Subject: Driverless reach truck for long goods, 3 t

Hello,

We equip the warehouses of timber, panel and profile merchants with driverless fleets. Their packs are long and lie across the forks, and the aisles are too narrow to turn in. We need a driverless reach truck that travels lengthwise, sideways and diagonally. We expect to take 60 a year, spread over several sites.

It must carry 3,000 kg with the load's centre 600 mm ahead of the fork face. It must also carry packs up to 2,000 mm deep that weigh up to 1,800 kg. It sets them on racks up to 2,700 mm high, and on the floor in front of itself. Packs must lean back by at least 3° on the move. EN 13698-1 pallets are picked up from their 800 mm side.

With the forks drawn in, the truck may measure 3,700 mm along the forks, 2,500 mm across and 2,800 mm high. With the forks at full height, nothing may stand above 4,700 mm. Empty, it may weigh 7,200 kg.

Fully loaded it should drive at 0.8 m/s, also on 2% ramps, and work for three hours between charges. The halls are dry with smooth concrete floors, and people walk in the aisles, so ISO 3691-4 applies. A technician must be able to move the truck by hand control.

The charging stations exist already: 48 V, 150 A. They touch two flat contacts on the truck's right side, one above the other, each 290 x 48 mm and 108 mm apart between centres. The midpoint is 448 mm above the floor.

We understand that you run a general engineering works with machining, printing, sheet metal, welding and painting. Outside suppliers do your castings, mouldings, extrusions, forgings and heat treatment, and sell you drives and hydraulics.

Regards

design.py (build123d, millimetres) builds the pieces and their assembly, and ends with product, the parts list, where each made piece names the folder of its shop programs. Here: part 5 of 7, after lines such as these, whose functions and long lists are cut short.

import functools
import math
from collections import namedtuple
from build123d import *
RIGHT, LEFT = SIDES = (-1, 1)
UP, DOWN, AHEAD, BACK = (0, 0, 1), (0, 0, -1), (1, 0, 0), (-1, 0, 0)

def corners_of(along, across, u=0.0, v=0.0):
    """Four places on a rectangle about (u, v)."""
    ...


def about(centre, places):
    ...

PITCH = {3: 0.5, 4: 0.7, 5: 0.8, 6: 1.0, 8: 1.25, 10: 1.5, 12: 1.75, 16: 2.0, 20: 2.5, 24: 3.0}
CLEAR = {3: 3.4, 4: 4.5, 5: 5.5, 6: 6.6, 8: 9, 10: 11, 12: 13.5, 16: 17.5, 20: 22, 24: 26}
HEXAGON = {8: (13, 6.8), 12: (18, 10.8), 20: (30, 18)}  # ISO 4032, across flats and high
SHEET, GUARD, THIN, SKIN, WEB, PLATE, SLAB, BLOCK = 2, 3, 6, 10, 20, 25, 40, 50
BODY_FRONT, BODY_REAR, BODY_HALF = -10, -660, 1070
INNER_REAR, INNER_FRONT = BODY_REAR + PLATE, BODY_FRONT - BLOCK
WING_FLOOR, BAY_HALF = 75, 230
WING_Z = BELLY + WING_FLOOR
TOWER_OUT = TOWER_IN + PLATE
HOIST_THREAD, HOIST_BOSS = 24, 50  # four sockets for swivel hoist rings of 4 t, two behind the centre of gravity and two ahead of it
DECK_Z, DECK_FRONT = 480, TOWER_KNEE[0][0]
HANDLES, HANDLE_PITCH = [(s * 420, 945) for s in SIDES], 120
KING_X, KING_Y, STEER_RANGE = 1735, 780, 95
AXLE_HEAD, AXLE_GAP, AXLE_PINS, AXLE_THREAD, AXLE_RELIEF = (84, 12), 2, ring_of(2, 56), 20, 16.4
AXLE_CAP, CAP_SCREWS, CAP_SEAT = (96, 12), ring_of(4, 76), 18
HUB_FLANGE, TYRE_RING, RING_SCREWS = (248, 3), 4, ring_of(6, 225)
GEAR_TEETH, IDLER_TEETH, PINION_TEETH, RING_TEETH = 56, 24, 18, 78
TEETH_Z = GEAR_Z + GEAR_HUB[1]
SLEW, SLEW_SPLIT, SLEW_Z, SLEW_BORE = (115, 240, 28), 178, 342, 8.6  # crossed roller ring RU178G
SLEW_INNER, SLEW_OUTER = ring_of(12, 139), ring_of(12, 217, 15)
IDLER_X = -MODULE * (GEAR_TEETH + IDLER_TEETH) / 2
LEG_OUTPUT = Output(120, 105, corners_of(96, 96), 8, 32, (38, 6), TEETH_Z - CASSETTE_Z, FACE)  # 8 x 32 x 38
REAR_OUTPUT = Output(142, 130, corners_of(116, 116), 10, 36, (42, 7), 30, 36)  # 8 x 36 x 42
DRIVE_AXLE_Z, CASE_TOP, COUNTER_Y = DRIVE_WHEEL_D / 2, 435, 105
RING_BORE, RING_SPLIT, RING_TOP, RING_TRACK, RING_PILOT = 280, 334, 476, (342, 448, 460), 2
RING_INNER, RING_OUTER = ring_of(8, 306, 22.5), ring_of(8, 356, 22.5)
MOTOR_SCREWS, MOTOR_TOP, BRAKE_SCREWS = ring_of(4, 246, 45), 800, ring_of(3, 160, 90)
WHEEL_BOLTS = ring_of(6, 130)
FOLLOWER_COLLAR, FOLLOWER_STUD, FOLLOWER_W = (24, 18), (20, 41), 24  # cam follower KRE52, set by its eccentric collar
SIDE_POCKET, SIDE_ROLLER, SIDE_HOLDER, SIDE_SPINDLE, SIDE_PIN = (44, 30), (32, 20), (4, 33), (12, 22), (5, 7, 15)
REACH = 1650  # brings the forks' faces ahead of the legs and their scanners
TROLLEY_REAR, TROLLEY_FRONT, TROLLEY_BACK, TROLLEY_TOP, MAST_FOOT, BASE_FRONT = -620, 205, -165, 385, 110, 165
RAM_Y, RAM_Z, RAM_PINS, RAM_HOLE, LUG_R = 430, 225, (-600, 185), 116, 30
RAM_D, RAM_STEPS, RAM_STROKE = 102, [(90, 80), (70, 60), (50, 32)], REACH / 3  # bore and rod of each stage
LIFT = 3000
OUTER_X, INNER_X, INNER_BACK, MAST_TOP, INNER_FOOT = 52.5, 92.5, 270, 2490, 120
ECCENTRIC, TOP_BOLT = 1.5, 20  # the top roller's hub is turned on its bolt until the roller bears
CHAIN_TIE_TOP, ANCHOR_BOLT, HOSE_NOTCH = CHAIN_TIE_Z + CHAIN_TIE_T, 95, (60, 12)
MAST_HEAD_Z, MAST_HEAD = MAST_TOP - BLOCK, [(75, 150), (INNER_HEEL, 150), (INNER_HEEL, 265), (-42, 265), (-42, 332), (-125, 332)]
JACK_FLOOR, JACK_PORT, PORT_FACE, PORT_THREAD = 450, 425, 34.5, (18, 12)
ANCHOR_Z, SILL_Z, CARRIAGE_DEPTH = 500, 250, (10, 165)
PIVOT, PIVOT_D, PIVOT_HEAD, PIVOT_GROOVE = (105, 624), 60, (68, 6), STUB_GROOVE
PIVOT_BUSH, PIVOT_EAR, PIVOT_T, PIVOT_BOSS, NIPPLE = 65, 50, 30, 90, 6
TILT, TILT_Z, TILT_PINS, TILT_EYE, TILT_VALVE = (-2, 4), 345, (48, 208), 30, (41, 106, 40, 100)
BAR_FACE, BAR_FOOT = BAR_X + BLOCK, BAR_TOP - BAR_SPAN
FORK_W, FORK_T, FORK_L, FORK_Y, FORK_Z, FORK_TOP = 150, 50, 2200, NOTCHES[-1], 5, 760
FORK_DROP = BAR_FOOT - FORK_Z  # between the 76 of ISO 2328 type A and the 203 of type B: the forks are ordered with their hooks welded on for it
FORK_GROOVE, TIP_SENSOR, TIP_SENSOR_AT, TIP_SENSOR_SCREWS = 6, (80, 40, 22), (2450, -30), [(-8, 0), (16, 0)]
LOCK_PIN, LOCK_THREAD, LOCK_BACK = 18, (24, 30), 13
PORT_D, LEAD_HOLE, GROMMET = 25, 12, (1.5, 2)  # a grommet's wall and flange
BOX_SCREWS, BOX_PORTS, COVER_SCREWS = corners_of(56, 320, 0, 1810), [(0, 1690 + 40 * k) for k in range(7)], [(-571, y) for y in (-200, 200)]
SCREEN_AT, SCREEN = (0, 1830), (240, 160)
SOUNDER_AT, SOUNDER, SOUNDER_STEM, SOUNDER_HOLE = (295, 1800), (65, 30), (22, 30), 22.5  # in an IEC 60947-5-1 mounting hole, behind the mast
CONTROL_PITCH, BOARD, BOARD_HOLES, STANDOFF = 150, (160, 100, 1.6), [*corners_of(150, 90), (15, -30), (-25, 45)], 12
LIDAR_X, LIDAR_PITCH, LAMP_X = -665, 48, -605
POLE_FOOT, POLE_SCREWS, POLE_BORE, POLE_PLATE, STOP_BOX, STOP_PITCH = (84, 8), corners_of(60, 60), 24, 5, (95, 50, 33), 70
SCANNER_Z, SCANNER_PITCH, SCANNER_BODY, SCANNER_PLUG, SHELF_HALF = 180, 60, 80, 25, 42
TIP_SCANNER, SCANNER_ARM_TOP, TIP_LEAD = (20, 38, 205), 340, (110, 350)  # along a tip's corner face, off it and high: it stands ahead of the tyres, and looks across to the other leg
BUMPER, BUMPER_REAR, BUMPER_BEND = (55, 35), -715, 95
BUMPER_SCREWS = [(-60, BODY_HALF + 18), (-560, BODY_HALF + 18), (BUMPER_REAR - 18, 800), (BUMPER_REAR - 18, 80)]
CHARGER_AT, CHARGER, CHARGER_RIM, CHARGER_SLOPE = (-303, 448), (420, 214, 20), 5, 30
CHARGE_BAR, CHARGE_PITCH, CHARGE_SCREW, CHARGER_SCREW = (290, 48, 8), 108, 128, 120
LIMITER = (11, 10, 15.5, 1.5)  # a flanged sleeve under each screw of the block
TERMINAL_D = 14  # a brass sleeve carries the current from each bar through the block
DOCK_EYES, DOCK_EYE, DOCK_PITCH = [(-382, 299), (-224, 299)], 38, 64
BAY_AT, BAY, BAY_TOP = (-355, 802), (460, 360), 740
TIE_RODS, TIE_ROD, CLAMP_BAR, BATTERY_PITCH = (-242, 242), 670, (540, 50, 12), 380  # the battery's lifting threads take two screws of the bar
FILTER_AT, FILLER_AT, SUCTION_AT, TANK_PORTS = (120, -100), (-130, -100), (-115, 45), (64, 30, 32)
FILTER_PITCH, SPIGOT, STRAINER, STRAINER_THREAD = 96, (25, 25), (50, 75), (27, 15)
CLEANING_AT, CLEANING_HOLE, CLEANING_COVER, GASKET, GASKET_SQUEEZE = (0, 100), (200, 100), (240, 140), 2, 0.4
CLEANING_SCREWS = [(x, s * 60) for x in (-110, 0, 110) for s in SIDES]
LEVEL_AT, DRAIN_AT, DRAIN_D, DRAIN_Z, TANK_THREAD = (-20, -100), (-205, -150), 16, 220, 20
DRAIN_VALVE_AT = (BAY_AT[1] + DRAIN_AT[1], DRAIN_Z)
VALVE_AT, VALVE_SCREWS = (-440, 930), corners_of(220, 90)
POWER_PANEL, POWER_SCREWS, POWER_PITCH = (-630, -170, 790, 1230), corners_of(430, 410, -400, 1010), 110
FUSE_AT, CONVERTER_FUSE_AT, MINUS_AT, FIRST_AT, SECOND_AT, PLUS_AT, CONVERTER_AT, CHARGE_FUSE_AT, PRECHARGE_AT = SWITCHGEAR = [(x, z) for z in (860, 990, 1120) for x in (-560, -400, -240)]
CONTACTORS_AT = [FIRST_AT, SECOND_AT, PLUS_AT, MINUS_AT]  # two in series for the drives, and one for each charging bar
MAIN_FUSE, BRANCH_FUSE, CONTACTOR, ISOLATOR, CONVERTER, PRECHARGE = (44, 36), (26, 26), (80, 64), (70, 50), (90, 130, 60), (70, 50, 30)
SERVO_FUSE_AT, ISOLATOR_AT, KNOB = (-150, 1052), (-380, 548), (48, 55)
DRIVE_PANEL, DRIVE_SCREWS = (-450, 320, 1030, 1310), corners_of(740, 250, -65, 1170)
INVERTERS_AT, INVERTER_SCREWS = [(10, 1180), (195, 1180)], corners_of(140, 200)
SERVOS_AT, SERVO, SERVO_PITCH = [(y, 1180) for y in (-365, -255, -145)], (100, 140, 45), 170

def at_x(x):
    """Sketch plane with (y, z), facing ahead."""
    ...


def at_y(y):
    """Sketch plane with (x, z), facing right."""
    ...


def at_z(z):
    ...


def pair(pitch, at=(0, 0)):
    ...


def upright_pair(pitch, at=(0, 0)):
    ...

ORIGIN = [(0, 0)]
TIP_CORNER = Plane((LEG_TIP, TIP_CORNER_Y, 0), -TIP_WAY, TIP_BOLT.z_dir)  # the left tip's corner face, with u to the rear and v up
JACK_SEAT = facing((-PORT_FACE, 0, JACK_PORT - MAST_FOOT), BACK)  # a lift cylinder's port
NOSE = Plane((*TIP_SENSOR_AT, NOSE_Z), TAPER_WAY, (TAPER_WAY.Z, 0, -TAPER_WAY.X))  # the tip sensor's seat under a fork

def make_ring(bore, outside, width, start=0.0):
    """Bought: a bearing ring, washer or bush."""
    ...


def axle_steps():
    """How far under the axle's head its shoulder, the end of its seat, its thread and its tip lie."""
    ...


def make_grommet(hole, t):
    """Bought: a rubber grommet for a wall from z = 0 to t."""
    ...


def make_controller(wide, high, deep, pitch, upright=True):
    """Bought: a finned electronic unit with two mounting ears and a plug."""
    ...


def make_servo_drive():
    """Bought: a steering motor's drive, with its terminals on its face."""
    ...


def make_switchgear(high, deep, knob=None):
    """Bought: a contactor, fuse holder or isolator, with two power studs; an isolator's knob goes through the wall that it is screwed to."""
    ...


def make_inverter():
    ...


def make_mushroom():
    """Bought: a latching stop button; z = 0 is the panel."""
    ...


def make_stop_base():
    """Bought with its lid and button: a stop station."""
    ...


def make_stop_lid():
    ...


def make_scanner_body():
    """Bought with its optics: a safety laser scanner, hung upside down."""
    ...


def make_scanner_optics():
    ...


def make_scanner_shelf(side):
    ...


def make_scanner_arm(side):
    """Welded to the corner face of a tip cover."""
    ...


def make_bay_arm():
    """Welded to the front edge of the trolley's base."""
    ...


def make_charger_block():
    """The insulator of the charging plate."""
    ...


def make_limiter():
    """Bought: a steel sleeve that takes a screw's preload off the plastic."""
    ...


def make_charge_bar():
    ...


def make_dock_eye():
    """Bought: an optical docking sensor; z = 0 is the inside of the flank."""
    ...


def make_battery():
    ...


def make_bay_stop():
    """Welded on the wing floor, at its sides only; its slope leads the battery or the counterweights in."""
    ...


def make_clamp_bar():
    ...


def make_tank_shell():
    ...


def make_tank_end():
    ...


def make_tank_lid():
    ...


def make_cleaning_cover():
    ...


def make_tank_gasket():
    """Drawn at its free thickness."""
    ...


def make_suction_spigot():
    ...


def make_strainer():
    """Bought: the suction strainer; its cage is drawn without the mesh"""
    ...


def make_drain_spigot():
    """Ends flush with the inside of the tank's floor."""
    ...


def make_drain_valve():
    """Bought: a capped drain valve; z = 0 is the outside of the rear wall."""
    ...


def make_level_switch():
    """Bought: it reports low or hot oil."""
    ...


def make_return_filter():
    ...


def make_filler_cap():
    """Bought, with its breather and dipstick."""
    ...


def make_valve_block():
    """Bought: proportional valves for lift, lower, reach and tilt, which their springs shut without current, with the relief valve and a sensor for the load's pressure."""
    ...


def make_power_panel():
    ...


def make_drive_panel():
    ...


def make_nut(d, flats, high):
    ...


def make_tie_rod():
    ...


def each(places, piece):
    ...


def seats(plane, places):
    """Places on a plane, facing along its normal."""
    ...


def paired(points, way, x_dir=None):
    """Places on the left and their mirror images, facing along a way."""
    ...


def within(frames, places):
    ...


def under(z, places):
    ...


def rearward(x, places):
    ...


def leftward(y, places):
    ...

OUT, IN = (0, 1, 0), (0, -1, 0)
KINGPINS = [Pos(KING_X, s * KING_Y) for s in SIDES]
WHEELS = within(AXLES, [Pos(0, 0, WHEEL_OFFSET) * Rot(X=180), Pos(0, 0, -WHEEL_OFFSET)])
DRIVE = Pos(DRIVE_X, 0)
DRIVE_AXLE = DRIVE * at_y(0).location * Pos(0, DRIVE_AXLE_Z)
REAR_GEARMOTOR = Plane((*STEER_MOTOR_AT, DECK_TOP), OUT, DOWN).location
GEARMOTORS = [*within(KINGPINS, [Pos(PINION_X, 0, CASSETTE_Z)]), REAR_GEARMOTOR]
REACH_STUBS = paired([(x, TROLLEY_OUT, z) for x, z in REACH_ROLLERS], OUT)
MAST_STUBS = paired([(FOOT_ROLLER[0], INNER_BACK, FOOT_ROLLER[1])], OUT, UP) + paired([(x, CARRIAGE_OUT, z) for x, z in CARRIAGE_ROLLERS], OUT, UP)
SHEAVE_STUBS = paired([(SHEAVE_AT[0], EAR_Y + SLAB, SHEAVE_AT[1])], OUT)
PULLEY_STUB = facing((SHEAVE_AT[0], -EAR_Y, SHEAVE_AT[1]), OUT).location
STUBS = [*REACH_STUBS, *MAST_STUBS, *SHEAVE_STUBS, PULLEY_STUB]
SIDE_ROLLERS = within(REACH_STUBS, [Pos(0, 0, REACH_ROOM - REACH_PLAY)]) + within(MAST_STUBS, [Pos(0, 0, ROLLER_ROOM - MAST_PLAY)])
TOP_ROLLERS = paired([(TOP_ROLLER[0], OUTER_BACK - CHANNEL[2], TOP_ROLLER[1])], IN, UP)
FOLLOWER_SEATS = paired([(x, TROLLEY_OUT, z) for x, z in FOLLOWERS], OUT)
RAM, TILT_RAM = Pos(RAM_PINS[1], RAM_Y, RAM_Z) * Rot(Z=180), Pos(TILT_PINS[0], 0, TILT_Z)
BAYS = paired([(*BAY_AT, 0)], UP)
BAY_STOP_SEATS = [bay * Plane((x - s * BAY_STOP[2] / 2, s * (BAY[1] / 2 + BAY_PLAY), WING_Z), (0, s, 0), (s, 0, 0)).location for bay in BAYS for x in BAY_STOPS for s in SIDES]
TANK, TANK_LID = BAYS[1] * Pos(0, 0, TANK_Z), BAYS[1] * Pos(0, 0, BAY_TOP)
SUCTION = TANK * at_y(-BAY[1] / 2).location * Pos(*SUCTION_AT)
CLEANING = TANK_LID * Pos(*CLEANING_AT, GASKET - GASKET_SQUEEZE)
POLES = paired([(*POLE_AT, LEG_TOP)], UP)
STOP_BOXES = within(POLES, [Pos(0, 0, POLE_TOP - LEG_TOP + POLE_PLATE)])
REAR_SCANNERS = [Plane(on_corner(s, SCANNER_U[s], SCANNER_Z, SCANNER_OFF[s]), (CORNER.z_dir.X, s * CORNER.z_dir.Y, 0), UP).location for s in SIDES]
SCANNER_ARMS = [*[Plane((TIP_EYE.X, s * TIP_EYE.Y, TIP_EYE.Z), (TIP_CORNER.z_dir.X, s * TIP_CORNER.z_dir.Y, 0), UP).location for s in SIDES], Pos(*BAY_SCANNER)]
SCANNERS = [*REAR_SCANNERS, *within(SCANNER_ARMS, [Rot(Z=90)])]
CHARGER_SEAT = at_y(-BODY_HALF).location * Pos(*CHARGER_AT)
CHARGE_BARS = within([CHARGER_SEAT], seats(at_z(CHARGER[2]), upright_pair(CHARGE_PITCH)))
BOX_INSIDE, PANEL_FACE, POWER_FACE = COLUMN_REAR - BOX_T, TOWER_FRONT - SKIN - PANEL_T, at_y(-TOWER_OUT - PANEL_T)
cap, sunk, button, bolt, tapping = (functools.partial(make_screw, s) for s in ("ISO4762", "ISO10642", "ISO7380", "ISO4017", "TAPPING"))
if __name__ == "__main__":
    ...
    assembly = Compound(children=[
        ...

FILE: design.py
        *each(within(POLES, seats(at_z(POLE_FOOT[1]), POLE_SCREWS)), button(8, 20)),  # Pole screw
        *each(POLES, make_grommet(POLE_BORE, POLE_FOOT[1])),  # Foot grommet
        *each(within(STOP_BOXES, [Pos(0, 0, -POLE_PLATE)]), make_grommet(POLE_BORE, POLE_PLATE)),  # Pole grommet
        *each(STOP_BOXES, make_stop_base()),  # Stop base
        *each(within(STOP_BOXES, [Pos(0, 0, STOP_BOX[1])]), make_stop_lid()),  # Stop lid
        *each(within(STOP_BOXES, [Pos(0, 0, STOP_BOX[1] + STOP_BOX[2])]), make_mushroom()),  # Stop button
        *each(within(STOP_BOXES, under(-POLE_PLATE, pair(STOP_PITCH))), button(5, 16)),  # Stop screw
        REAR_SCANNERS[0] * make_scanner_shelf(RIGHT),  # Right scanner shelf-1
        REAR_SCANNERS[1] * make_scanner_shelf(LEFT),  # Left scanner shelf-1
        SCANNER_ARMS[0] * make_scanner_arm(RIGHT),  # Right scanner arm-1
        SCANNER_ARMS[1] * make_scanner_arm(LEFT),  # Left scanner arm-1
        SCANNER_ARMS[2] * make_bay_arm(),  # Bay scanner arm-1
        *each(paired([tuple(TIP_CORNER.from_local_coords((*TIP_LEAD, -THIN)))], tuple(TIP_CORNER.z_dir)), make_grommet(LEAD_HOLE, THIN)),  # Tip grommet
        *each(SCANNERS, make_scanner_body()),  # Scanner
        *each(SCANNERS, make_scanner_optics()),  # Scanner optics
        *each(within(SCANNERS, seats(at_z(THIN), pair(SCANNER_PITCH))), button(5, 16)),  # Scanner screw
        CHARGER_SEAT * make_charger_block(),  # Charging block-1
        *each(within([CHARGER_SEAT], seats(Plane.XY, pair(2 * CHARGER_SCREW))), make_limiter()),  # Limiter sleeve
        *each(within([CHARGER_SEAT], seats(at_z(LIMITER[1] + LIMITER[3]), pair(2 * CHARGER_SCREW))), cap(8, 20)),  # Charging block screw
        *each(CHARGE_BARS, make_charge_bar()),  # Charging bar
        *each(within(CHARGE_BARS, seats(at_z(CHARGE_BAR[2]), pair(2 * CHARGE_SCREW))), sunk(6, 25)),  # Bar screw
        *each(within(CHARGE_BARS, [Pos(0, 0, CHARGE_BAR[2])]), sunk(8, 45)),  # Terminal screw
        *each(CHARGE_BARS, make_ring(CLEAR[8], TERMINAL_D, CHARGER[2], -CHARGER[2])),  # Terminal sleeve
        *each(within(CHARGE_BARS, under(-CHARGER[2], ORIGIN)), make_nut(8, *HEXAGON[8])),  # Terminal nut
        *each(seats(at_y(SKIN - BODY_HALF), DOCK_EYES), make_dock_eye()),  # Docking sensor
        *each(leftward(SKIN + 3 - BODY_HALF, [hole for eye_at in DOCK_EYES for hole in pair(DOCK_PITCH, eye_at)]), cap(4, 8)),  # Docking screw
        BAYS[0] * Pos(0, 0, WING_Z) * make_battery(),  # Battery-1
        *each(BAY_STOP_SEATS, make_bay_stop()),  # Bay stop
        *each(within(BAYS, [Pos(x, 0, WING_Z + TIE_ROD - 25) for x in TIE_RODS]), make_tie_rod()),  # Tie rod
        *each(within(BAYS, [Pos(0, 0, BAY_TOP)]), make_clamp_bar()),  # Clamp bar
        *each(within(BAYS, [Pos(x, 0, BAY_TOP + CLAMP_BAR[2]) for x in TIE_RODS]), make_nut(12, *HEXAGON[12])),  # Clamp nut
        *each(within(BAYS[:1], seats(at_z(BAY_TOP + CLAMP_BAR[2]), pair(BATTERY_PITCH))), cap(12, 30)),  # Battery screw
        TANK * make_tank_shell(),  # Tank shell-1
        *each(within([TANK], [at_x(x).location for x in (-BAY[0] / 2, BAY[0] / 2 - GUARD)]), make_tank_end()),  # Tank end
        TANK_LID * Pos(0, 0, -SKIN) * make_tank_lid(),  # Tank lid-1
        SUCTION * make_suction_spigot(),  # Suction spigot-1
        SUCTION * under(-2 * GUARD, ORIGIN)[0] * make_strainer(),  # Strainer-1
        TANK * Pos(*DRAIN_AT) * make_drain_spigot(),  # Drain spigot-1
        rearward(BODY_REAR, [DRAIN_VALVE_AT])[0] * make_drain_valve(),  # Drain valve-1

        TANK_LID * Pos(*CLEANING_AT) * make_tank_gasket(),  # Tank gasket-1
        CLEANING * make_cleaning_cover(),  # Cleaning cover-1
        *each(within([CLEANING], seats(at_z(THIN), CLEANING_SCREWS)), cap(6, 16)),  # Cleaning screw
        TANK_LID * Pos(*LEVEL_AT) * make_level_switch(),  # Level switch-1
        TANK_LID * Pos(*FILTER_AT) * make_return_filter(),  # Return filter-1
        *each(within([TANK_LID], seats(at_z(8), pair(FILTER_PITCH, FILTER_AT))), cap(8, 16)),  # Filter screw
        TANK_LID * Pos(*FILLER_AT) * make_filler_cap(),  # Filler cap-1
        leftward(TOWER_OUT, [VALVE_AT])[0] * make_valve_block(),  # Valve block-1
        *each(leftward(TOWER_OUT + 70, about(VALVE_AT, VALVE_SCREWS)), cap(8, 90)),  # Valve screw
        at_y(-TOWER_OUT).location * make_power_panel(),  # Power panel-1
        *each(seats(POWER_FACE, POWER_SCREWS), cap(8, 20)),  # Power panel screw
        POWER_FACE.location * Pos(*FUSE_AT) * make_switchgear(*MAIN_FUSE),  # Fuse-1
        POWER_FACE.location * Pos(*CONVERTER_FUSE_AT) * make_switchgear(*BRANCH_FUSE),  # Converter fuse-1
        POWER_FACE.location * Pos(*CHARGE_FUSE_AT) * make_switchgear(*BRANCH_FUSE),  # Charge fuse-1
        POWER_FACE.location * Pos(*PRECHARGE_AT) * make_controller(*PRECHARGE, POWER_PITCH, False),  # Precharge unit-1
        *each(seats(POWER_FACE, CONTACTORS_AT), make_switchgear(*CONTACTOR)),  # Contactor
        POWER_FACE.location * Pos(*CONVERTER_AT) * make_controller(*CONVERTER, POWER_PITCH, False),  # Converter-1
        *each(seats(POWER_FACE.offset(3), [hole for unit in SWITCHGEAR for hole in pair(POWER_PITCH, unit)]), button(5, 10)),  # Switchgear screw
        at_x(INNER_REAR).location * Pos(*ISOLATOR_AT) * make_switchgear(*ISOLATOR, KNOB),  # Isolator-1
        *each(seats(at_x(INNER_REAR + 3), pair(POWER_PITCH, ISOLATOR_AT)), button(5, 10)),  # Isolator screw
        at_x(PANEL_FACE).location * make_drive_panel(),  # Drive panel-1
        *each(rearward(PANEL_FACE, DRIVE_SCREWS), cap(8, 16)),  # Drive panel screw
        *each(rearward(PANEL_FACE, INVERTERS_AT), make_inverter()),  # Inverter
        *each(rearward(PANEL_FACE - 10, [hole for unit in INVERTERS_AT for hole in about(unit, INVERTER_SCREWS)]), cap(6, 16)),  # Inverter screw
        *each(rearward(PANEL_FACE, SERVOS_AT), make_servo_drive()),  # Servo drive
        rearward(PANEL_FACE, [SERVO_FUSE_AT])[0] * make_switchgear(*BRANCH_FUSE),  # Steering fuse-1
        *each(rearward(PANEL_FACE - 3, [hole for unit in SERVOS_AT for hole in upright_pair(SERVO_PITCH, unit)] + pair(POWER_PITCH, SERVO_FUSE_AT)), button(5, 10)),  # Servo screw
    ])

    WHITE, DARK, BRIGHT, BLACK, ALLOY = "#f2f2f2 paint", "#3f4042 paint", "zinc steel", "black plastic", "aluminium"
    S355, S235, DC01, ALLOY_STEEL = "structural steel S355", "mild steel S235", "steel DC01", "alloy steel 42CrMo4"

    def made(material, finish, *names):
        return {name: {"folder": name.lower().replace(" ", "_"), "material": material, "finish": finish} for name in names}

    def standard(size, *names):
        return {name: {"bought": size} for name in names}

    def unit(name, grams, finish="steel", material="steel", **more):
        return {"bought": name, "grams": grams, "finish": finish, "material": material, **more}

    def tapped(d, places, z0, z1, pitch=None, male=False):
        return [{"male": male, "d": d, "pitch": pitch or PITCH[d], "from": [u, v, z0], "to": [u, v, z1]} for u, v in places]

    def on_plane(plane, thread):
        return {**thread, **{end: list(plane.from_local_coords(tuple(thread[end]))) for end in ("from", "to")}}

    def shaft_end(output):
        end = output.shoulder + output.face - 0.5
        return tapped(12, ORIGIN, end, end - 28)

    def handed_names(*names):
        return [f"{hand} {name}" for name in names for hand in ("Right", "Left")]

    CROSS_ROLLER, WHEEL_BALLS = "crossed roller bearing RU178G 115x240x28, sealed", "double-row ball bearing 3310-2RS"
    LEG_MOTOR = "right-angle planetary servo gearmotor 48 V 750 W 160:1 with brake and absolute encoder, splined shaft ISO 14 8x32x38, flanks d10"
    REAR_MOTOR = "planetary servo gearmotor 48 V 1.5 kW 125:1 with brake and absolute encoder, splined shaft ISO 14 8x36x42, flanks d10"
    SLEWING, GEARBOX = "slewing bearing 280x400x45, sealed, 78 teeth module 5", "helical-bevel traction gearbox 30:1 with taper roller bearings and seals"
    TRACTION, BRAKE = "AC traction motor 48 V 5.5 kW with incremental encoder", "spring-applied brake 24 V 60 N m"
    RAM_UNIT, JACK_UNIT = f"telescopic hydraulic cylinder, double-acting, three stages 90/70/50 x {REACH}, both ports G3/8 at the rod's end", "hydraulic lift cylinder 60/50 x 1500 with a stop tube"
    TILT_UNIT = "hydraulic cylinder 100/50 x 30 with bushed, greased eyes and a counterbalance valve on its ports"
    REACH_BEARING, MAST_BEARING, SHEAVE_BEARING = "support roller bearing 60x149x44, sealed", "mast roller bearing 60x124.4, sealed", "chain roller bearing 60x150, sealed"
    TOP_BEARING, FOLLOWER = "eccentric bolt-on mast roller bearing 88.4, sealed", "eccentric cam follower bearing KRE52"
    STOP_STATION, SCANNER = "emergency stop station, two NC contacts 24 V", "safety laser scanner 24 V 4 W, PL d"
    GROMMETS = {"Port": ("25x13", 4), "Head": ("25x8", 3), "Lamp": ("12x4", 1), "Pendant": ("12x5", 1), "Tip": ("12x6", 1), "Foot": ("24x8", 3), "Pole": ("24x5", 3)}

    pieces = {
        **made(S355, WHITE, "Rear wall", "Front wall", *handed_names("wing floor", "bay floor", "leg head"), "Leg web", "Reach rail", "Leg floor"),
        **made(S235, WHITE, *handed_names("flank", "leg skin", "tip cover", "scanner shelf", "scanner arm"), "Rail filler", "Leg neck", "Leg root", "Hatch", "Overrun stop", "Bay stop",
               "Pole", "Pole foot", "Pole plate"),
        **made(S355, WHITE, "Fork crown", "Fork cheek"),
        **made(ALLOY_STEEL, WHITE, "Axle", "Axle cap"),
        **made(S355, DARK, *handed_names("tower side", "outer rail", "inner rail"), "Drive deck", "Cassette", "Cassette post", "Trolley base", "Trolley side", "Trolley back", "Saddle",
               "Wall lug", "Trolley lug", "Stub shaft", "Chain tie", "Cap side", "Cap bar", "Rail flange", "Inner tie", "Mast head", "Head gusset", "Sheave ear", "Carriage side",
               "Carriage bridge", "Carriage sill", "Anchor plate", "Carriage rib", "Pivot ear", "Upper bar", "Lower bar", "Bar post", "Face plate", "Tilt rib", "Pivot boss", "Top stop", "Hoist boss"),
        **made(S235, DARK, "Tower front", "Tower lid", "Apron", "Hood cleat", "Bulkhead", "Wing counterweight", "Bay counterweight", "Bumper carrier", "Leak oil pipe", "Conduit",
               "Backrest hoop", "Backrest rail", "Backrest strut", "Backrest rod", "Backrest post", "Column", "Column foot", "Column cap", "Head cheek", "Head floor", "Bay scanner arm", "Clamp bar",
               "Tank shell", "Tank end", "Tank lid", "Suction spigot", "Drain spigot", "Cleaning cover", "Pipe cap", "Door hook", "Box back", "Duct shelf", "Cap web", "Face rib"),
        **made(DC01, DARK, *handed_names("hood skin", "hood front", "box end"), "Hood back", "Hood corner", "Rear door", "Hose duct", "Duct lid", "Box cover"),
        **made(ALLOY_STEEL, "blackened steel", "Steering gear", "Idler", "Pinion", "Rear pinion", "Idler pin", "Clevis pin", "Tilt pin", "Tilt barrel pin", "Pivot pin"),
        **made("steel C45", "#6f7072 paint", "Wheel hub"), **made(S355, "#6f7072 paint", "Tyre ring"),
        **made("steel C45", "blackened steel", "Wheel spacer", "Centre spacer", "Ring seat"),
        **made("phosphor bronze", "bronze", "Wear pad", "Side pad"),
        **made("stainless steel 304", "stainless steel", "Pad shim"), **made("rubber NBR", "black rubber", "Tank gasket"),
        **made("acetal (POM)", BLACK, "Hose pulley", "Charging block"),
        **made("brass C360", "brass", "Charging bar"),
        **made("aluminium 5052-H32", ALLOY, "Power panel", "Drive panel", "Pendant face"),
        **made("PA12", "#f0dc14 paint", "Pendant case", "Holster"),
        **made("FR4", "green", "Relay board"),
        **standard("ISO7380 M5x8", "Controller screw"), **standard("ISO7380 M5x10", "Switchgear screw", "Isolator screw", "Servo screw", "Cover screw", "Tilt sensor screw", "Lead clip screw"),
        **standard("ISO7380 M5x16", "Stop screw", "Scanner screw"),
        **standard("ISO7380 M6x12", "Hood screw", "Handle screw"), **standard("ISO7380 M6x20", "Bumper screw"), **standard("ISO7380 M6x40", "Wear pad screw"),
        **standard("ISO7380 M8x12", "Bracket screw"), **standard("ISO7380 M8x20", "Tip screw", "Door screw", "Pole screw"),
        **standard("ISO7380 M8x16", "Apron screw", "Hatch screw", "Clip screw", "Duct screw", "Lamp screw", "Box screw"),
        **standard("ISO7380 M10x20", "Tip corner screw", "Carrier screw", "Column screw"), **standard("ISO7380 M10x45", "Pad screw"),
        **standard("ISO4762 M3x6", "Board screw"), **standard("ISO4762 M4x8", "Touch panel screw", "Docking screw"), **standard("ISO4762 M4x45", "Fan screw"),
        **standard("ISO4762 M4x12", "Pallet sensor screw", "Lidar screw"), **standard("ISO4762 M4x30", "Home screw"), **standard("ISO4762 M6x16", "Encoder screw", "Inverter screw", "Cleaning screw", "Clevis screw", "Energy chain screw"),
        **standard("ISO4762 M8x16", "Filter screw", "Drive panel screw", "Keeper screw"), **standard("ISO4762 M8x20", "Charging block screw", "Power panel screw"),
        **standard("ISO4762 M8x35", "Leg gearmotor screw", "Lowering screw"), **standard("ISO4762 M8x45", "Crown screw", "Slew screw"),
        **standard("ISO4762 M8x80", "Brake screw"), **standard("ISO4762 M8x90", "Valve screw"),
        **standard("ISO4762 M10x20", "Door peg screw"), **standard("ISO4762 M10x35", "Traction screw", "Pump screw", "Rear gearmotor screw"), **standard("ISO4762 M10x50", "Drive ring screw"),
        **standard("ISO4762 M12x30", "Pinion screw", "Idler screw", "Battery screw"), **standard("ISO4762 M12x35", "Wheel bolt"),
        **standard("ISO4762 M12x45", "Top stop screw", "Deck screw"), **standard("ISO4762 M16x35", "Backrest screw"), **standard("ISO4762 M16x80", "Cassette screw"), **standard("ISO4762 M16x100", "Overrun screw"),
        **standard("ISO10642 M5x12", "Tyre screw"), **standard("ISO10642 M5x30", "Tip sensor screw"), **standard("ISO10642 M6x25", "Bar screw", "Axle cap screw"), **standard("ISO10642 M8x45", "Terminal screw"),
        **standard("ISO10642 M12x60", "Barrel screw"), **standard("ISO10642 M12x70", "Rod screw"),
        **standard("ISO4017 M12x60", "Overrun bolt"), **standard("ISO4017 M20x55", "Top roller bolt"), **standard("ISO4017 M20x80", "Counterweight bolt"),
        **standard("ISO4032 M8", "Terminal nut"), **standard("ISO4032 M12", "Clamp nut", "Overrun nut"), **standard("ISO4032 M20", "Anchor nut"),
        **standard("TAPPING 4.2x16", "Holster screw"), **standard("TAPPING 2.9x13", "Pendant screw"), **standard(f"ROD M12x{TIE_ROD}", "Tie rod"),
        **standard(f"STANDOFF M3x{STANDOFF}", "Standoff"),
        "Idler washer": unit("hardened washer DIN 6340 M12", 32, "blackened steel"), "Pinion washer": unit("washer ISO 7094 M12", 43, BRIGHT),
        "Tilt shim": unit("shim rings DIN 988 40x50, a pack of 3 mm", 17), "Pivot shim": unit("shim rings DIN 988 60x75, a pack of 3 mm", 37),
        **{f"{name} plug": unit("screw plug M24 with a hexagon socket", 11, colour, "PA6", threads=tapped(HOIST_THREAD, ORIGIN, 0, -12, male=True))
           for name, colour in (("Tower", "#3f4042 plastic"), ("Leg", "#f2f2f2 plastic"))},
        "Cassette dowel": unit("dowel pin ISO 8735 12 m6 x 85", 72), "Keeper washer": unit("washer ISO 7093 M8", 6, BRIGHT),
        "Hub circlip": unit("circlip DIN 472 110x4", 65, "blackened steel", "spring steel"),
        "Stub circlip": unit("circlip DIN 471 60x2", 13, "blackened steel", "spring steel", flexible=True),
        "Pivot circlip": unit("circlip DIN 471 60x2", 13, "blackened steel", "spring steel", flexible=True),
        "Tilt circlip": unit("circlip DIN 471 40x1.75", 6, "blackened steel", "spring steel", flexible=True),
        "Pivot bush": unit("wrapped bronze bush 60x65x30 with grease pockets", 128, "bronze", "bronze"),
        "Idler bush": unit("flanged bronze bush 30x38x35 with graphite plugs, self-lubricating", 160, "bronze", "bronze"),
        "Grease nipple": unit("grease nipple DIN 71412 A M6x1", 3, BRIGHT, threads=tapped(NIPPLE, ORIGIN, 0, -5.5, male=True)),
        "Door handle": unit("bow handle 120", 100, BLACK, ALLOY, threads=tapped(6, upright_pair(HANDLE_PITCH), 0, 12)),
        "Fork": unit(f"forged and tempered fork arm 150x50x2200 with ISO 2328 class 3 hooks, special drop {FORK_DROP}, tested to ISO 2330", 167000, DARK, ALLOY_STEEL,
                     threads=[*tapped(LOCK_THREAD[0], [(BAR_FACE - LOCK_BACK, 0)], FORK_TOP, FORK_TOP - LOCK_THREAD[1] - 4, 2), *[on_plane(NOSE, hole) for hole in tapped(5, TIP_SENSOR_SCREWS, 0, -10)]]),
        "Lock pin": unit("sprung fork lock pin M24x2 with stay-up lever", 310, "blackened steel", threads=tapped(LOCK_THREAD[0], ORIGIN, 0, -LOCK_THREAD[1], 2, True)),
        "Side roller": unit("adjustable side-thrust roller bearing 32x20 in its holder", 340, "blackened steel",
                            threads=tapped(SIDE_SPINDLE[0], ORIGIN, -SIDE_HOLDER[1], -SIDE_HOLDER[1] - SIDE_SPINDLE[1], male=True)),
        "Bumper": unit("safety contact edge 24 V on its rail", 2200, "black rubber", "rubber EPDM on aluminium", threads=tapped(6, BUMPER_SCREWS, 0, BUMPER[1])),
        "Tyre": unit("press-on polyurethane tyre 300x85-240", 3600, "#8c8d8f plastic", "polyurethane on a steel band"),
        "Slew outer ring": unit(CROSS_ROLLER, 4000), "Slew inner ring": unit(CROSS_ROLLER, 2800),
        "Wheel bearing outer": unit(WHEEL_BALLS, 1000), "Wheel bearing inner": unit(WHEEL_BALLS, 800),
        "Leg gearmotor": unit(LEG_MOTOR, 15000, "black paint", threads=tapped(LEG_OUTPUT.thread, LEG_OUTPUT.screws, 0, -15)),
        "Leg gearmotor shaft": unit(LEG_MOTOR, 1200, threads=shaft_end(LEG_OUTPUT)),
        "Rear gearmotor": unit(REAR_MOTOR, 22000, "black paint"),
        "Rear gearmotor shaft": unit(REAR_MOTOR, 1900, threads=shaft_end(REAR_OUTPUT)),
        "Drive ring inner": unit(SLEWING, 7800, threads=tapped(12, RING_INNER, DECK_Z + RING_PILOT, CASE_TOP + 5)), "Drive ring outer": unit(SLEWING, 9800),
        "Gearbox case": unit(GEARBOX, 58000, "black paint", "cast iron", threads=tapped(10, RING_OUTER, CASE_TOP, CASE_TOP - 24) + tapped(10, MOTOR_SCREWS, CASE_TOP, CASE_TOP - 20)),
        "Gearbox pinion": unit(GEARBOX, 200), "Gearbox countershaft": unit(GEARBOX, 3900), "Gearbox wheel shaft": unit(GEARBOX, 12000, threads=tapped(12, WHEEL_BOLTS, 10, -10)),
        "Drive wheel": unit("polyurethane drive wheel 382x160", 30000, "#c8763c plastic", "polyurethane on cast iron"),
        "Traction stator": unit(TRACTION, 42000, "black paint", threads=tapped(8, BRAKE_SCREWS, MOTOR_TOP - CASE_TOP, MOTOR_TOP - CASE_TOP - 20)), "Traction rotor": unit(TRACTION, 18000),
        "Brake": unit(BRAKE, 9000, BRIGHT), "Brake disc": unit(BRAKE, 600),
        "Pump motor": unit("AC pump motor 48 V 6 kW with gear pump 14 cm3, 200 bar", 48000, "black paint"),
        "Reach barrel": unit(RAM_UNIT, 13500, "black paint"), "Reach rod": unit(RAM_UNIT, 3800, "chrome"), "Reach port block": unit(RAM_UNIT, 1800, "black paint"),
        "Outer reach stage": unit(RAM_UNIT, 7800, "chrome"), "Inner reach stage": unit(RAM_UNIT, 6400, "chrome"),
        "Lift barrel": unit(JACK_UNIT, 27500, DARK, threads=[*tapped(12, ORIGIN, 0, 28), on_plane(JACK_SEAT, *tapped(PORT_THREAD[0], ORIGIN, 0, -PORT_THREAD[1] - 2, 1.5))]),
        "Burst valve": unit("hose-burst valve M18x1.5, banjo, shuts at 25 L/min", 170, BRIGHT, threads=tapped(PORT_THREAD[0], ORIGIN, 0, -PORT_THREAD[1], 1.5, True)),
        "Lift rod": unit(JACK_UNIT, 29000, "chrome", threads=tapped(12, ORIGIN, MAST_HEAD_Z - MAST_FOOT, MAST_HEAD_Z - MAST_FOOT - 28)),
        "Tilt barrel": unit(TILT_UNIT, 7500, "black paint"), "Tilt rod": unit(TILT_UNIT, 3200, "chrome"),
        "Reach roller race": unit(REACH_BEARING, 450), "Reach roller": unit(REACH_BEARING, 4000, "blackened steel"),
        "Mast roller race": unit(MAST_BEARING, 450), "Mast roller": unit(MAST_BEARING, 1900, "blackened steel"),
        "Sheave race": unit(SHEAVE_BEARING, 450), "Chain sheave": unit(SHEAVE_BEARING, 3800, "blackened steel"),
        "Top roller hub": unit(TOP_BEARING, 680, threads=tapped(TOP_BOLT, [(ECCENTRIC, 0)], 0, 34)), "Top roller": unit(TOP_BEARING, 1000, "blackened steel"),
        "Preload stud": unit(FOLLOWER, 300, threads=tapped(20, ORIGIN, 17 - FOLLOWER_STUD[1], -FOLLOWER_STUD[1], 1.5, True)), "Preload roller": unit(FOLLOWER, 190),
        "Preload nut": unit("nut DIN 934 M20x1.5", 64, BRIGHT, threads=tapped(20, ORIGIN, 0, 16, 1.5)),
        "Chain anchor": unit("anchor bolt M20 for leaf chain BL644", 540, "blackened steel", threads=tapped(20, ORIGIN, 28, -ANCHOR_BOLT, male=True)),
        "Pipe clip": unit("P-clip 30", 45, "blackened steel"), "Conduit clip": unit("P-clip 22", 35, "blackened steel"), "Lead clip": unit("saddle clip 10 with two ears", 20, "blackened steel"),
        "Conduit plug": unit("ribbed tube plug 22", 3, BLACK, "TPE", flexible=True),
        "Terminal sleeve": unit("brass spacer sleeve 9x14x20", 15, "brass", "brass"), "Limiter sleeve": unit("flanged compression limiter M8x10", 4, BRIGHT), "Fan guard": unit("fan guard 120 mm", 30, BLACK, "PBT"),
        **{f"{name} grommet": unit(f"grommet {size}", grams, "black rubber", "rubber EPDM", flexible=True) for name, (size, grams) in GROMMETS.items()},
        "Energy chain bracket": unit("flanged end bracket with strain-relief clamps, of an energy chain 25x77, R100 with reverse bend, 2,280 long", 220, BLACK, "PA6-GF30"),
        "Box seal": unit("self-adhesive foam strip 20x3", 5, "black rubber", "foam"),
        "Lowering valve": unit("lowering flow limiter G1/2, 40 L/min, with a drain gallery", 3400, DARK),
        "Valve block": unit("proportional valve block 24 V, CAN, 40 L/min, with spring-shut load-holding valves and a pressure sensor; relief 180 bar, reach out 100 bar", 14000, BRIGHT),
        "Return filter": unit("tank-top return filter G3/4", 1100, ALLOY, ALLOY),
        "Filler cap": unit("filler and breather cap M30x1.5", 70, "red plastic", "PA6", threads=tapped(30, ORIGIN, 0, -12, 1.5, True)),
        "Strainer": unit("suction strainer M27x2, 125 um", 170, BRIGHT, threads=tapped(STRAINER_THREAD[0], ORIGIN, 0, -STRAINER_THREAD[1], 2, True)),
        "Drain valve": unit("capped drain valve M20x1.5", 190, "brass", "brass", threads=tapped(TANK_THREAD, ORIGIN, 0, -PLATE, 1.5, True)),
        "Level switch": unit("oil level and temperature switch 24 V, M20x1.5", 160, "brass", "brass", threads=tapped(TANK_THREAD, ORIGIN, 0, -12, 1.5, True)),
        "Reach encoder": unit("draw-wire encoder 24 V CANopen Safety, 2 m", 550, BLACK, ALLOY), "Lift encoder": unit("draw-wire encoder 24 V CANopen Safety, 4 m", 650, BLACK, ALLOY),
        "Tilt sensor": unit("inclinometer 24 V CAN, 0.05 degrees, with three sensor inputs", 220, BLACK, ALLOY),
        "Tip sensor": unit("fork-tip photo sensor 24 V in a steel shoe", 280, "blackened steel"), "Home switch": unit("inductive proximity switch 24 V, 8 mm range", 70, BLACK, "PBT"),
        "Pallet sensor": unit("photo sensor 24 V", 40, "light grey plastic", "PC"),
        "Lidar": unit("navigation lidar 24 V 7 W", 265, "#55575a paint", ALLOY, threads=tapped(4, upright_pair(LIDAR_PITCH), 0, 10)),
        "Spot lamp": unit("LED warning spot lamp 24 V 10 W", 380, "black paint", ALLOY, threads=tapped(8, ORIGIN, 0, -16)),
        "Sounder": unit("multi-tone panel sounder 22 mm 24 V 2 W, adjustable to 100 dB(A) at 1 m", 90, BLACK, "PC", threads=tapped(SOUNDER_STEM[0], ORIGIN, 0, -SOUNDER_STEM[1], 1, True)),
        "Sounder nut": unit("panel nut M22x1", 14, BRIGHT, threads=tapped(SOUNDER_STEM[0], ORIGIN, 0, 6, 1)),
        "Touch panel": unit("touch panel 10 inch 24 V 8 W", 1100, BLACK, "ABS", threads=tapped(4, corners_of(SCREEN[0] + 18, SCREEN[1] + 18), 0, 7)),
        "Key switch": unit("key switch 22 mm 24 V", 90, BLACK, "zinc", threads=tapped(22, ORIGIN, 0, -30, 1, True)),
        "Key switch nut": unit("panel nut M22x1", 14, BRIGHT, threads=tapped(22, ORIGIN, 0, 6, 1)),
        "Aerial": unit("Wi-Fi whip aerial", 30, BLACK, "ABS", threads=tapped(12, ORIGIN, 0, -12, 1.5, True)),
        "Gland": unit("cable gland M12x1.5", 6, BLACK, "PA6", threads=tapped(12, ORIGIN, 0, -8, 1.5, True)),
        "Gland nut": unit("panel nut M12x1.5", 6, BRIGHT, threads=tapped(12, ORIGIN, 0, 6, 1.5)),
        "Remote stop aerial": unit("puck aerial", 50, BLACK, "ABS", threads=tapped(16, ORIGIN, 0, -14, male=True)),
        "Remote stop receiver": unit("safety radio receiver 24 V 3 W, PL d, with an aerial socket and two safety outputs", 350, BLACK, ALLOY),
        "Fan": unit("fan 120 mm 24 V 6 W", 260, BLACK, "PBT"),
        "Navigation computer": unit("fanless navigation computer 24 V 45 W", 1800, ALLOY, ALLOY),
        "Vehicle controller": unit("vehicle PLC 24 V 10 W, CAN", 900, BLACK, ALLOY), "Safety controller": unit("safety controller 24 V 6 W, PL e, with CANopen Safety", 600, "yellow plastic", "PC"),
        "Pendant stop": unit("emergency stop button 22 mm, two NC contacts 24 V", 60, "red plastic", "PA6", threads=tapped(22, ORIGIN, 0, -24, 1, True)),
        "Pendant button": unit("push button 16 mm 24 V", 12, BLACK, "PA6", threads=tapped(16, ORIGIN, 0, -20, 1, True)),
        "Pendant lamp": unit("LED pilot lamp 8 mm 24 V", 5, "red plastic", "PC", threads=tapped(8, ORIGIN, 0, -20, 0.75, True)),
        "Stop base": unit(STOP_STATION, 170, "#3a3b3e plastic", "PC", threads=tapped(5, pair(STOP_PITCH), 0, 12)),
        "Stop lid": unit(STOP_STATION, 80, "#f0dc14 plastic", "PC"), "Stop button": unit(STOP_STATION, 60, "#e0142c plastic", "PA6"),
        "Scanner": unit(SCANNER, 500, "#b9babc paint", ALLOY, threads=tapped(5, pair(SCANNER_PITCH), 0, -12)), "Scanner optics": unit(SCANNER, 170, BLACK, "PC"),
        "Docking sensor": unit("optical docking sensor 24 V", 110, "#16301e plastic", "PC"),
        "Battery": unit("LiFePO4 battery 48 V 300 Ah, 400 A, in a steel case, with protection board and thermistors", 190000, "black paint",
                        threads=tapped(12, pair(BATTERY_PITCH), BAY_TOP - WING_Z, BAY_TOP - WING_Z - 22)),
        "Converter fuse": unit("fuse 15 A 80 V in its holder", 90, BLACK, "PBT"), "Steering fuse": unit("fuse 100 A 80 V in its holder", 90, BLACK, "PBT"),
        "Charge fuse": unit("fuse 160 A 80 V in its holder", 90, BLACK, "PBT"), "Precharge unit": unit("precharge unit 48 V, 10 ohm, with a coil output 24 V", 160, BLACK, ALLOY),
        "Fuse": unit("fuse 400 A 80 V in its holder", 250, BLACK, "PBT"), "Isolator": unit("battery isolator switch 400 A 80 V, lockable", 600, "red plastic", "PBT"),
        "Contactor": unit("contactor 400 A 80 V with a mirror contact, coil 24 V 12 W", 1100, BLACK, "PBT"),
        "Converter": unit("DC-DC converter 48 V to 24 V 20 A, short-circuit proof", 1200, ALLOY, ALLOY),
        "Inverter": unit("AC inverter 48 V, 350 A peak, CAN, with safe torque off and safe speed", 2800, BLACK, ALLOY), "Servo drive": unit("servo drive 48 V 60 A peak, CAN, with safe torque off and safe position", 700, ALLOY, ALLOY),
    }

    for side, floor in zip(SIDES, handed_names("wing floor")):
        pieces[floor]["threads"] = tapped(12, [(BAY_AT[0] + x, side * BAY_AT[1]) for x in TIE_RODS], WING_FLOOR, WING_FLOOR - 30)
    pieces["Axle"]["threads"] = tapped(AXLE_THREAD, ORIGIN, *axle_steps()[2:], male=True)
    pieces["Axle cap"]["threads"] = tapped(AXLE_THREAD, ORIGIN, AXLE_CAP[1], CAP_SEAT - PLATE)

    def nth(name, k=0, each_has=1):
        """The copies of a piece that belong to the k-th of several like units."""
        return [f"{name}-{k * each_has + i + 1}" for i in range(each_has)]

    def every(name, count):
        return nth(name, 0, count)

    def one(name, k=0):
        """The k-th copy; a name that starts small is a right or a left piece."""
        return f"{('Right', 'Left')[k]} {name}-1" if name[0].islower() else f"{name}-{k + 1}"

    def ones(k, *names):
        return [one(name, k) for name in names]

    def twos(*names):
        return ones(0, *names) + ones(1, *names)

    def stub(k):
        return ones(k, "Stub shaft", "Stub circlip", "Side roller")[: 3 if k < len(SIDE_ROLLERS) else 2]

    HANDS = ("right", "left")
    ROLLERS = {  # body: copy, place, what carries it, the joint that turns it, the rail that it runs on
        **{f"reach roller {k + 1}": (one("Reach roller", k), REACH_STUBS[k], "trolley", "reach", one("Reach rail", k // 2)) for k in range(4)},
        **{f"preload roller {k + 1}": (one("Preload roller", k), FOLLOWER_SEATS[k], "trolley", "reach", one("Reach rail", k // 2)) for k in range(4)},
        **{f"top roller {k + 1}": (one("Top roller", k), TOP_ROLLERS[k], "trolley", "mast lift", one("Rail flange", k)) for k in range(2)},
        **{f"foot roller {k + 1}": (one("Mast roller", k), MAST_STUBS[k], "inner mast", "mast lift", one("outer rail", k)) for k in range(2)},
        **{f"carriage roller {k + 1}": (one("Mast roller", k + 2), MAST_STUBS[k + 2], "carriage", "carriage lift", one("inner rail", k // 2)) for k in range(4)},
    }
    SHEAVES = {"right sheave": ("Chain sheave-1", SHEAVE_STUBS[0]), "left sheave": ("Chain sheave-2", SHEAVE_STUBS[1]), "hose pulley": ("Hose pulley-1", PULLEY_STUB)}

    bodies = {
        "frame": ["Rear wall-1"],
        "trolley": [*ones(0, "Trolley base", "Trolley back", "Saddle", "Reach barrel", "Chain tie", "Cap bar", "Leak oil pipe", "Conduit", "Pipe cap", "Conduit plug", "Hose duct", "Duct lid", "Lowering valve",
                          "Reach encoder", "Lift encoder", "Duct shelf", "Bay scanner arm"),
                    *twos("Trolley side", "Trolley lug", "outer rail", "Cap side", "Top roller hub", "Top roller bolt", "Wear pad", "Pad shim", "Side pad", "Pad screw", "Lift barrel", "Burst valve",
                          "Barrel screw", "Chain anchor", "Pipe clip", "Conduit clip", "Lead clip", "Cap web", "Lowering screw"),
                    *[c for name in ("Stub shaft", "Stub circlip", "Side roller", "Reach roller race", "Preload stud", "Preload nut", "Wear pad screw", "Anchor nut", "Clip screw", "Lead clip screw", "Encoder screw")
                      for c in every(name, 4)],
                    *every("Duct screw", 3), *ones(1, "Clevis pin", "Clevis screw", "Energy chain bracket"), *nth("Energy chain screw", 1, 4), *ones(4, "Scanner", "Scanner optics"), *nth("Scanner screw", 4, 2)],
        "outer stage": ["Outer reach stage-1"], "inner stage": ["Inner reach stage-1"],
        "inner mast": ["Mast head-1", *twos("inner rail", "Rail flange", "Inner tie", "Head gusset", "Sheave ear", "Lift rod", "Rod screw", "Mast roller race", "Sheave race", "Top stop"),
                       *every("Top stop screw", 4), *[c for k in (4, 5, 10, 11, 12) for c in stub(k)]],
        "carriage": [*ones(0, "Carriage bridge", "Carriage sill", "Anchor plate", "Tilt barrel pin", "Tilt shim", "Tilt circlip"), *twos("Carriage side", "Carriage rib", "Pivot boss", "Pivot pin", "Pivot circlip"),
                     *every("Pivot shim", 4), *nth("Chain anchor", 1, 2), *nth("Anchor nut", 1, 4), *[c for k in range(4) for c in (*stub(k + 6), one("Mast roller race", k + 2))]],
        "fork frame": [*ones(0, "Upper bar", "Lower bar", "Face plate", "Backrest hoop", "Backrest rail", "Pallet sensor", "Tilt sensor", "Tilt pin"), *ones(1, "Tilt shim", "Tilt circlip"),
                       *twos("Pivot ear", "Pivot bush", "Grease nipple", "Bar post", "Tilt rib", "Face rib", "Fork", "Lock pin", "Tip sensor", "Backrest strut", "Backrest post", "Pallet sensor screw", "Tilt sensor screw"),
                       *every("Backrest rod", 5), *every("Backrest screw", 4), *every("Tip sensor screw", 4)],
        "tilt barrel": ["Tilt barrel-1"], "tilt rod": ["Tilt rod-1"],
        "drive unit": [*ones(0, "Drive ring outer", "Gearbox case", "Traction stator", "Brake"), *every("Drive ring screw", 8), *every("Traction screw", 4), *every("Brake screw", 3)],
        "drive wheel": ["Gearbox wheel shaft-1", "Drive wheel-1", *every("Wheel bolt", 6)],
        "countershaft": ["Gearbox countershaft-1"], "traction rotor": ones(0, "Traction rotor", "Gearbox pinion", "Brake disc"),
        "rear pinion": [*ones(0, "Rear gearmotor shaft", "Rear pinion"), *ones(2, "Pinion washer", "Pinion screw")],
        **{name: [what[0]] for name, what in {**ROLLERS, **SHEAVES}.items()},
    }

    def hinge(name, on, moves, place, axis=None, **more):
        axis = axis or (place * Pos(0, 0, 1)).position - place.position
        return {"name": name, "type": "hinge", "on": on, "moves": moves, "at": list(place.position), "axis": list(axis), **more}

    def slide(name, on, moves, at, axis, low, high):
        return {"name": name, "type": "slide", "on": on, "moves": moves, "at": list(at), "axis": list(axis), "range": [low, high]}

    STEERING = [-STEER_RANGE, STEER_RANGE]
    joints = [
        hinge("rear steering", "frame", "drive unit", DRIVE * Pos(0, 0, RING_TOP), range=STEERING),
        hinge("rear pinion", "frame", "rear pinion", REAR_GEARMOTOR, UP),
        hinge("traction", "drive unit", "drive wheel", DRIVE_AXLE, OUT),
        hinge("countershaft", "drive unit", "countershaft", DRIVE * Pos(0, COUNTER_Y, 340)),
        hinge("traction rotor", "drive unit", "traction rotor", DRIVE * Pos(0, 0, CASE_TOP + 170)),
        slide("reach", "frame", "trolley", (RAM_PINS[1], RAM_Y, RAM_Z), AHEAD, 0, REACH),
        slide("outer stage", "trolley", "outer stage", (0, RAM_Y, RAM_Z), BACK, 0, RAM_STROKE),
        slide("inner stage", "outer stage", "inner stage", (0, RAM_Y, RAM_Z), BACK, 0, RAM_STROKE),
        slide("mast lift", "trolley", "inner mast", (INNER_X, 0, MAST_HEAD_Z), UP, 0, LIFT / 2),
        slide("carriage lift", "inner mast", "carriage", (INNER_X, 0, ANCHOR_Z), UP, 0, LIFT / 2),
        hinge("fork tilt", "carriage", "fork frame", Pos(PIVOT[0], 0, PIVOT[1]), IN, range=list(TILT)),
        hinge("tilt barrel", "carriage", "tilt barrel", TILT_RAM, IN, range=[-3, 3]),
        slide("tilt rod", "tilt barrel", "tilt rod", (TILT_PINS[0] + 70, 0, TILT_Z), AHEAD, -10, 20),
        *[hinge(name, what[2], name, what[1], OUT) for name, what in ROLLERS.items()],
        *[hinge(name, "inner mast", name, what[1], OUT) for name, what in SHEAVES.items()],
    ]
    couples = [
        {"follows": "rear pinion", "drive": "rear steering", "ratio": -RING_TEETH / PINION_TEETH, "between": ["Rear pinion-1", "Drive ring outer-1"]},
        {"follows": "countershaft", "drive": "traction", "ratio": 8, "between": ["Gearbox countershaft-1", "Gearbox wheel shaft-1"], "unit": True},
        {"follows": "traction rotor", "drive": "countershaft", "ratio": -3.75, "between": ["Gearbox pinion-1", "Gearbox countershaft-1"], "unit": True},
        {"follows": "carriage lift", "drive": "mast lift", "ratio": 1, "cable": True},
        *[{"follows": name, "drive": what[3], "between": [what[0], what[4]], "friction": True} for name, what in ROLLERS.items()],
    ]
    # Reach, lift and tilt have no brake: valves lock the oil in their cylinders
    drives = [
        {"joint": "rear steering", "by": ["Rear gearmotor-1", "Rear gearmotor shaft-1"], "rated": 2200, "peak": 3500, "speed": 33, "brake": True},
        {"joint": "traction", "by": ["Traction stator-1", "Traction rotor-1"], "rated": 950, "peak": 2200, "speed": 300, "brake": True},
        {"joint": "reach", "by": ["Reach rod-1", "Reach barrel-1"], "rated": 15000, "peak": 18000, "speed": 100, "brake": True},
        {"joint": "mast lift", "by": ["Lift barrel-1", "Lift rod-1"], "rated": 90000, "peak": 100000, "speed": 50, "brake": True},
        {"joint": "fork tilt", "by": ["Tilt barrel-1", "Tilt rod-1"], "rated": 35000, "peak": 38500, "speed": 2, "brake": True},
    ]

    for k, hand in enumerate(HANDS):
        bodies[f"{hand} wheel fork"] = [*ones(k, "Fork crown", "Steering gear", "Slew outer ring", "Axle", "Axle cap", "Wheel spacer", "Centre spacer"), *nth("Fork cheek", k, 2),
                                        *nth("Crown screw", k, len(SLEW_OUTER)), *nth("Wheel bearing inner", k, 2), *nth("Axle cap screw", k, len(CAP_SCREWS))]
        bodies[f"{hand} idler"] = ones(k, "Idler", "Idler bush")
        bodies[f"{hand} pinion"] = ones(k, "Leg gearmotor shaft", "Pinion", "Pinion washer", "Pinion screw")
        joints += [hinge(f"{hand} steering", "frame", f"{hand} wheel fork", KINGPINS[k] * Pos(0, 0, SLEW_Z), range=STEERING),
                   hinge(f"{hand} idler", "frame", f"{hand} idler", KINGPINS[k] * Pos(IDLER_X, 0, TEETH_Z)), hinge(f"{hand} pinion", "frame", f"{hand} pinion", GEARMOTORS[k])]
        couples += [{"follows": f"{hand} idler", "drive": f"{hand} steering", "ratio": -GEAR_TEETH / IDLER_TEETH, "between": ones(k, "Idler", "Steering gear")},
                    {"follows": f"{hand} pinion", "drive": f"{hand} idler", "ratio": -IDLER_TEETH / PINION_TEETH, "between": ones(k, "Pinion", "Idler")}]
        drives.append({"joint": f"{hand} steering", "by": ones(k, "Leg gearmotor", "Leg gearmotor shaft"), "rated": 950, "peak": 1500, "speed": 35, "brake": True})
        for w in (2 * k, 2 * k + 1):
            bodies[f"load wheel {w + 1}"] = [*ones(w, "Wheel hub", "Tyre", "Tyre ring", "Wheel bearing outer", "Hub circlip"), *nth("Tyre screw", w, len(RING_SCREWS))]
            joints.append(hinge(f"load wheel {w + 1}", f"{hand} wheel fork", f"load wheel {w + 1}", WHEELS[w], OUT))

    def join(how, copy, *others):
        return [[copy, other, how] for other in others]

    # Every cut blank is deburred before it is welded or painted, its edges broken 0.3: small ones in the tumbler, large ones by brush, flame-cut ones by grinder.
    # Welds are MAG fillets; the hoods, the box and the tank are TIG welded at their corners.
    # Cap screws are grade 12.9. Every screw is set with medium threadlocker, which also seals those in the tank's lid.
    joins = [
        *join("weld", "Rear wall-1", "Drive deck-1", *twos("Leg web", "flank", "wing floor", "bay floor", "tower side", "Wall lug")),
        *join("weld", "Drive deck-1", "Tower front-1", *twos("tower side")), *join("weld", "Tower lid-1", "Tower front-1", *twos("tower side", "Hoist boss")),
        *join("weld", "Rear door-1", *twos("Door hook")), *join("weld", "Leak oil pipe-1", "Pipe cap-1"), *join("glue", "Box seal-1", "Box back-1"),
        *join("weld", "Trolley base-1", "Trolley back-1", "Bay scanner arm-1", *twos("Trolley side", "outer rail")), *join("weld", "Saddle-1", "Trolley back-1", *twos("Trolley side", "outer rail")),
        *join("weld", "Trolley side-2", *twos("Trolley lug")), *join("weld", "Chain tie-1", *twos("outer rail", "Cap web")), *join("weld", "Cap bar-1", *twos("Cap side")),
        *join("weld", "Mast head-1", *twos("inner rail", "Head gusset", "Sheave ear")), *join("weld", "Stub shaft-13", "Sheave ear-1"),
        *[j for plate in ("Carriage bridge-1", "Carriage sill-1", "Anchor plate-1") for j in join("weld", plate, *twos("Carriage side"))],
        *[j for plate in ("Carriage sill-1", "Anchor plate-1") for j in join("weld", plate, *twos("Carriage rib"))],
        *[j for bar in ("Upper bar-1", "Lower bar-1") for j in join("weld", bar, "Face plate-1", *twos("Bar post", "Tilt rib"))], *join("weld", "Upper bar-1", *twos("Pivot ear")),
        *join("weld", "Face plate-1", *twos("Bar post", "Tilt rib", "Face rib")),
        *join("weld", "Backrest hoop-1", "Backrest rail-1", *twos("Backrest post", "Backrest strut"), *every("Backrest rod", 5)),
        *join("weld", "Backrest rail-1", *twos("Backrest post"), *every("Backrest rod", 5)),
        *join("weld", "Hose duct-1", "Duct lid-1", "Duct shelf-1"), *join("weld", "Head floor-1", *twos("Head cheek")),
        *join("weld", "Column-1", "Column foot-1", "Column cap-1"), *join("weld", "Box cover-1", *twos("box end")),
        *join("weld", "Tank shell-1", "Tank lid-1", "Suction spigot-1", "Drain spigot-1", *twos("Tank end")), *join("weld", "Tank lid-1", *twos("Tank end")),
        *join("press", "Traction rotor-1", "Gearbox pinion-1", "Brake disc-1"),
        *join("press", "Box back-1", *every("Standoff", len(BOARD_HOLES))),
        *join("clamp", "Leak oil pipe-1", *twos("Pipe clip")), *join("clamp", "Conduit-1", *twos("Conduit clip")),
        *join("press", "Tilt barrel pin-1", "Carriage rib-1"), *join("press", "Tilt pin-1", "Tilt rib-1"), *join("snap", "Tilt circlip-1", "Tilt barrel pin-1"), *join("snap", "Tilt circlip-2", "Tilt pin-1"),
        *join("weld", "Reach rod-1", "Reach port block-1"),
        *join("rests", "Pendant case-1", "Holster-1"), *join("press", "Conduit plug-1", "Conduit-1"),
        *join("snap", "Column-1", "Head grommet-1", *every("Port grommet", len(BOX_PORTS))), *join("snap", "Lamp grommet-1", "Head floor-1"), *join("snap", "Pendant grommet-1", "Box back-1"),
        *[[*ones(k, "Stub circlip", "Stub shaft"), "snap"] for k in range(len(STUBS))],
    ]
    for k in range(2):
        joins += [
            *join("weld", one("Leg web", k), *ones(k, "Reach rail", "Rail filler", "Leg floor", "leg head", "Bulkhead", "Front wall", "wing floor", "bay floor")),
            *join("weld", one("leg skin", k), *ones(k, "Rail filler", "Leg floor", "leg head", "Leg neck", "Leg root", "Front wall")),
            *join("weld", one("Leg floor", k), *ones(k, "Leg neck", "Leg root", "Bulkhead", "Front wall")), *join("weld", one("Front wall", k), *ones(k, "flank", "wing floor", "tower side")),
            *join("weld", one("wing floor", k), *nth("Bay stop", k, 4)), *join("weld", *ones(k, "Reach rail", "Rail filler")), *join("weld", *ones(k, "scanner shelf", "flank")),
            *join("press", one("leg head", k), *nth("Cassette dowel", k, 2)),
            *join("weld", one("tower side", k), *ones(k, "Hood cleat", "Hoist boss"), "Tower front-1"), *join("weld", one("hood skin", k), *ones(k, "hood front", "Hood back", "Hood corner")),
            *join("weld", one("Fork crown", k), *nth("Fork cheek", k, 2)), *join("weld", one("Cassette", k), *nth("Cassette post", k, 4)), *join("press", one("Idler", k), one("Idler bush", k)),
            *join("weld", one("Trolley side", k), *nth("Stub shaft", k, 2)), *join("weld", one("Cap side", k), *ones(k, "outer rail", "Cap web")),
            *join("weld", one("inner rail", k), *ones(k, "Rail flange", "Head gusset"), *twos("Inner tie"), one("Stub shaft", k + 4)),
            *join("weld", one("Carriage side", k), one("Pivot boss", k), *nth("Stub shaft", k + 3, 2)), *join("weld", one("Sheave ear", k), one("Stub shaft", k + 10)),
            *join("weld", one("Backrest post", k), one("Backrest strut", k)), *join("weld", one("Pole", k), *ones(k, "Pole foot", "Pole plate")),
            *join("snap", *ones(k, "Foot grommet", "Pole foot")), *join("snap", *ones(k, "Pole grommet", "Pole plate")),
            *join("weld", *ones(k, "tip cover", "scanner arm")), *join("snap", *ones(k, "Tip grommet", "tip cover")),
            *join("press", one("Pivot ear", k), one("Pivot bush", k)), *join("press", *ones(k, "Pivot pin", "Carriage side", "Pivot boss")), *join("snap", one("Pivot circlip", k), one("Pivot pin", k)),
        ]
    for k in range(4):
        joins += [*join("press", *ones(k, "Wheel hub", "Tyre", "Wheel bearing outer")), *join("snap", one("Hub circlip", k), one("Wheel hub", k))]

    def put(copies, *moves):
        """One step; the moves lead from its place outward."""
        step = {"put": [copies] if isinstance(copies, str) else copies}
        if len(moves) == 1:
            return {**step, "from": list(Vector(moves[0]).normalized()), "travel": Vector(moves[0]).length}
        return {**step, "path": [list(Vector(move)) for move in moves]} if moves else step

    def up(mm):
        return 0, 0, mm

    def ahead(mm):
        return mm, 0, 0

    def out(k, mm):
        """Toward the right (k = 0) or the left side."""
        return 0, SIDES[k] * mm, 0

    def in_turn(copies, *moves):
        return [put(copy, *moves) for copy in copies]
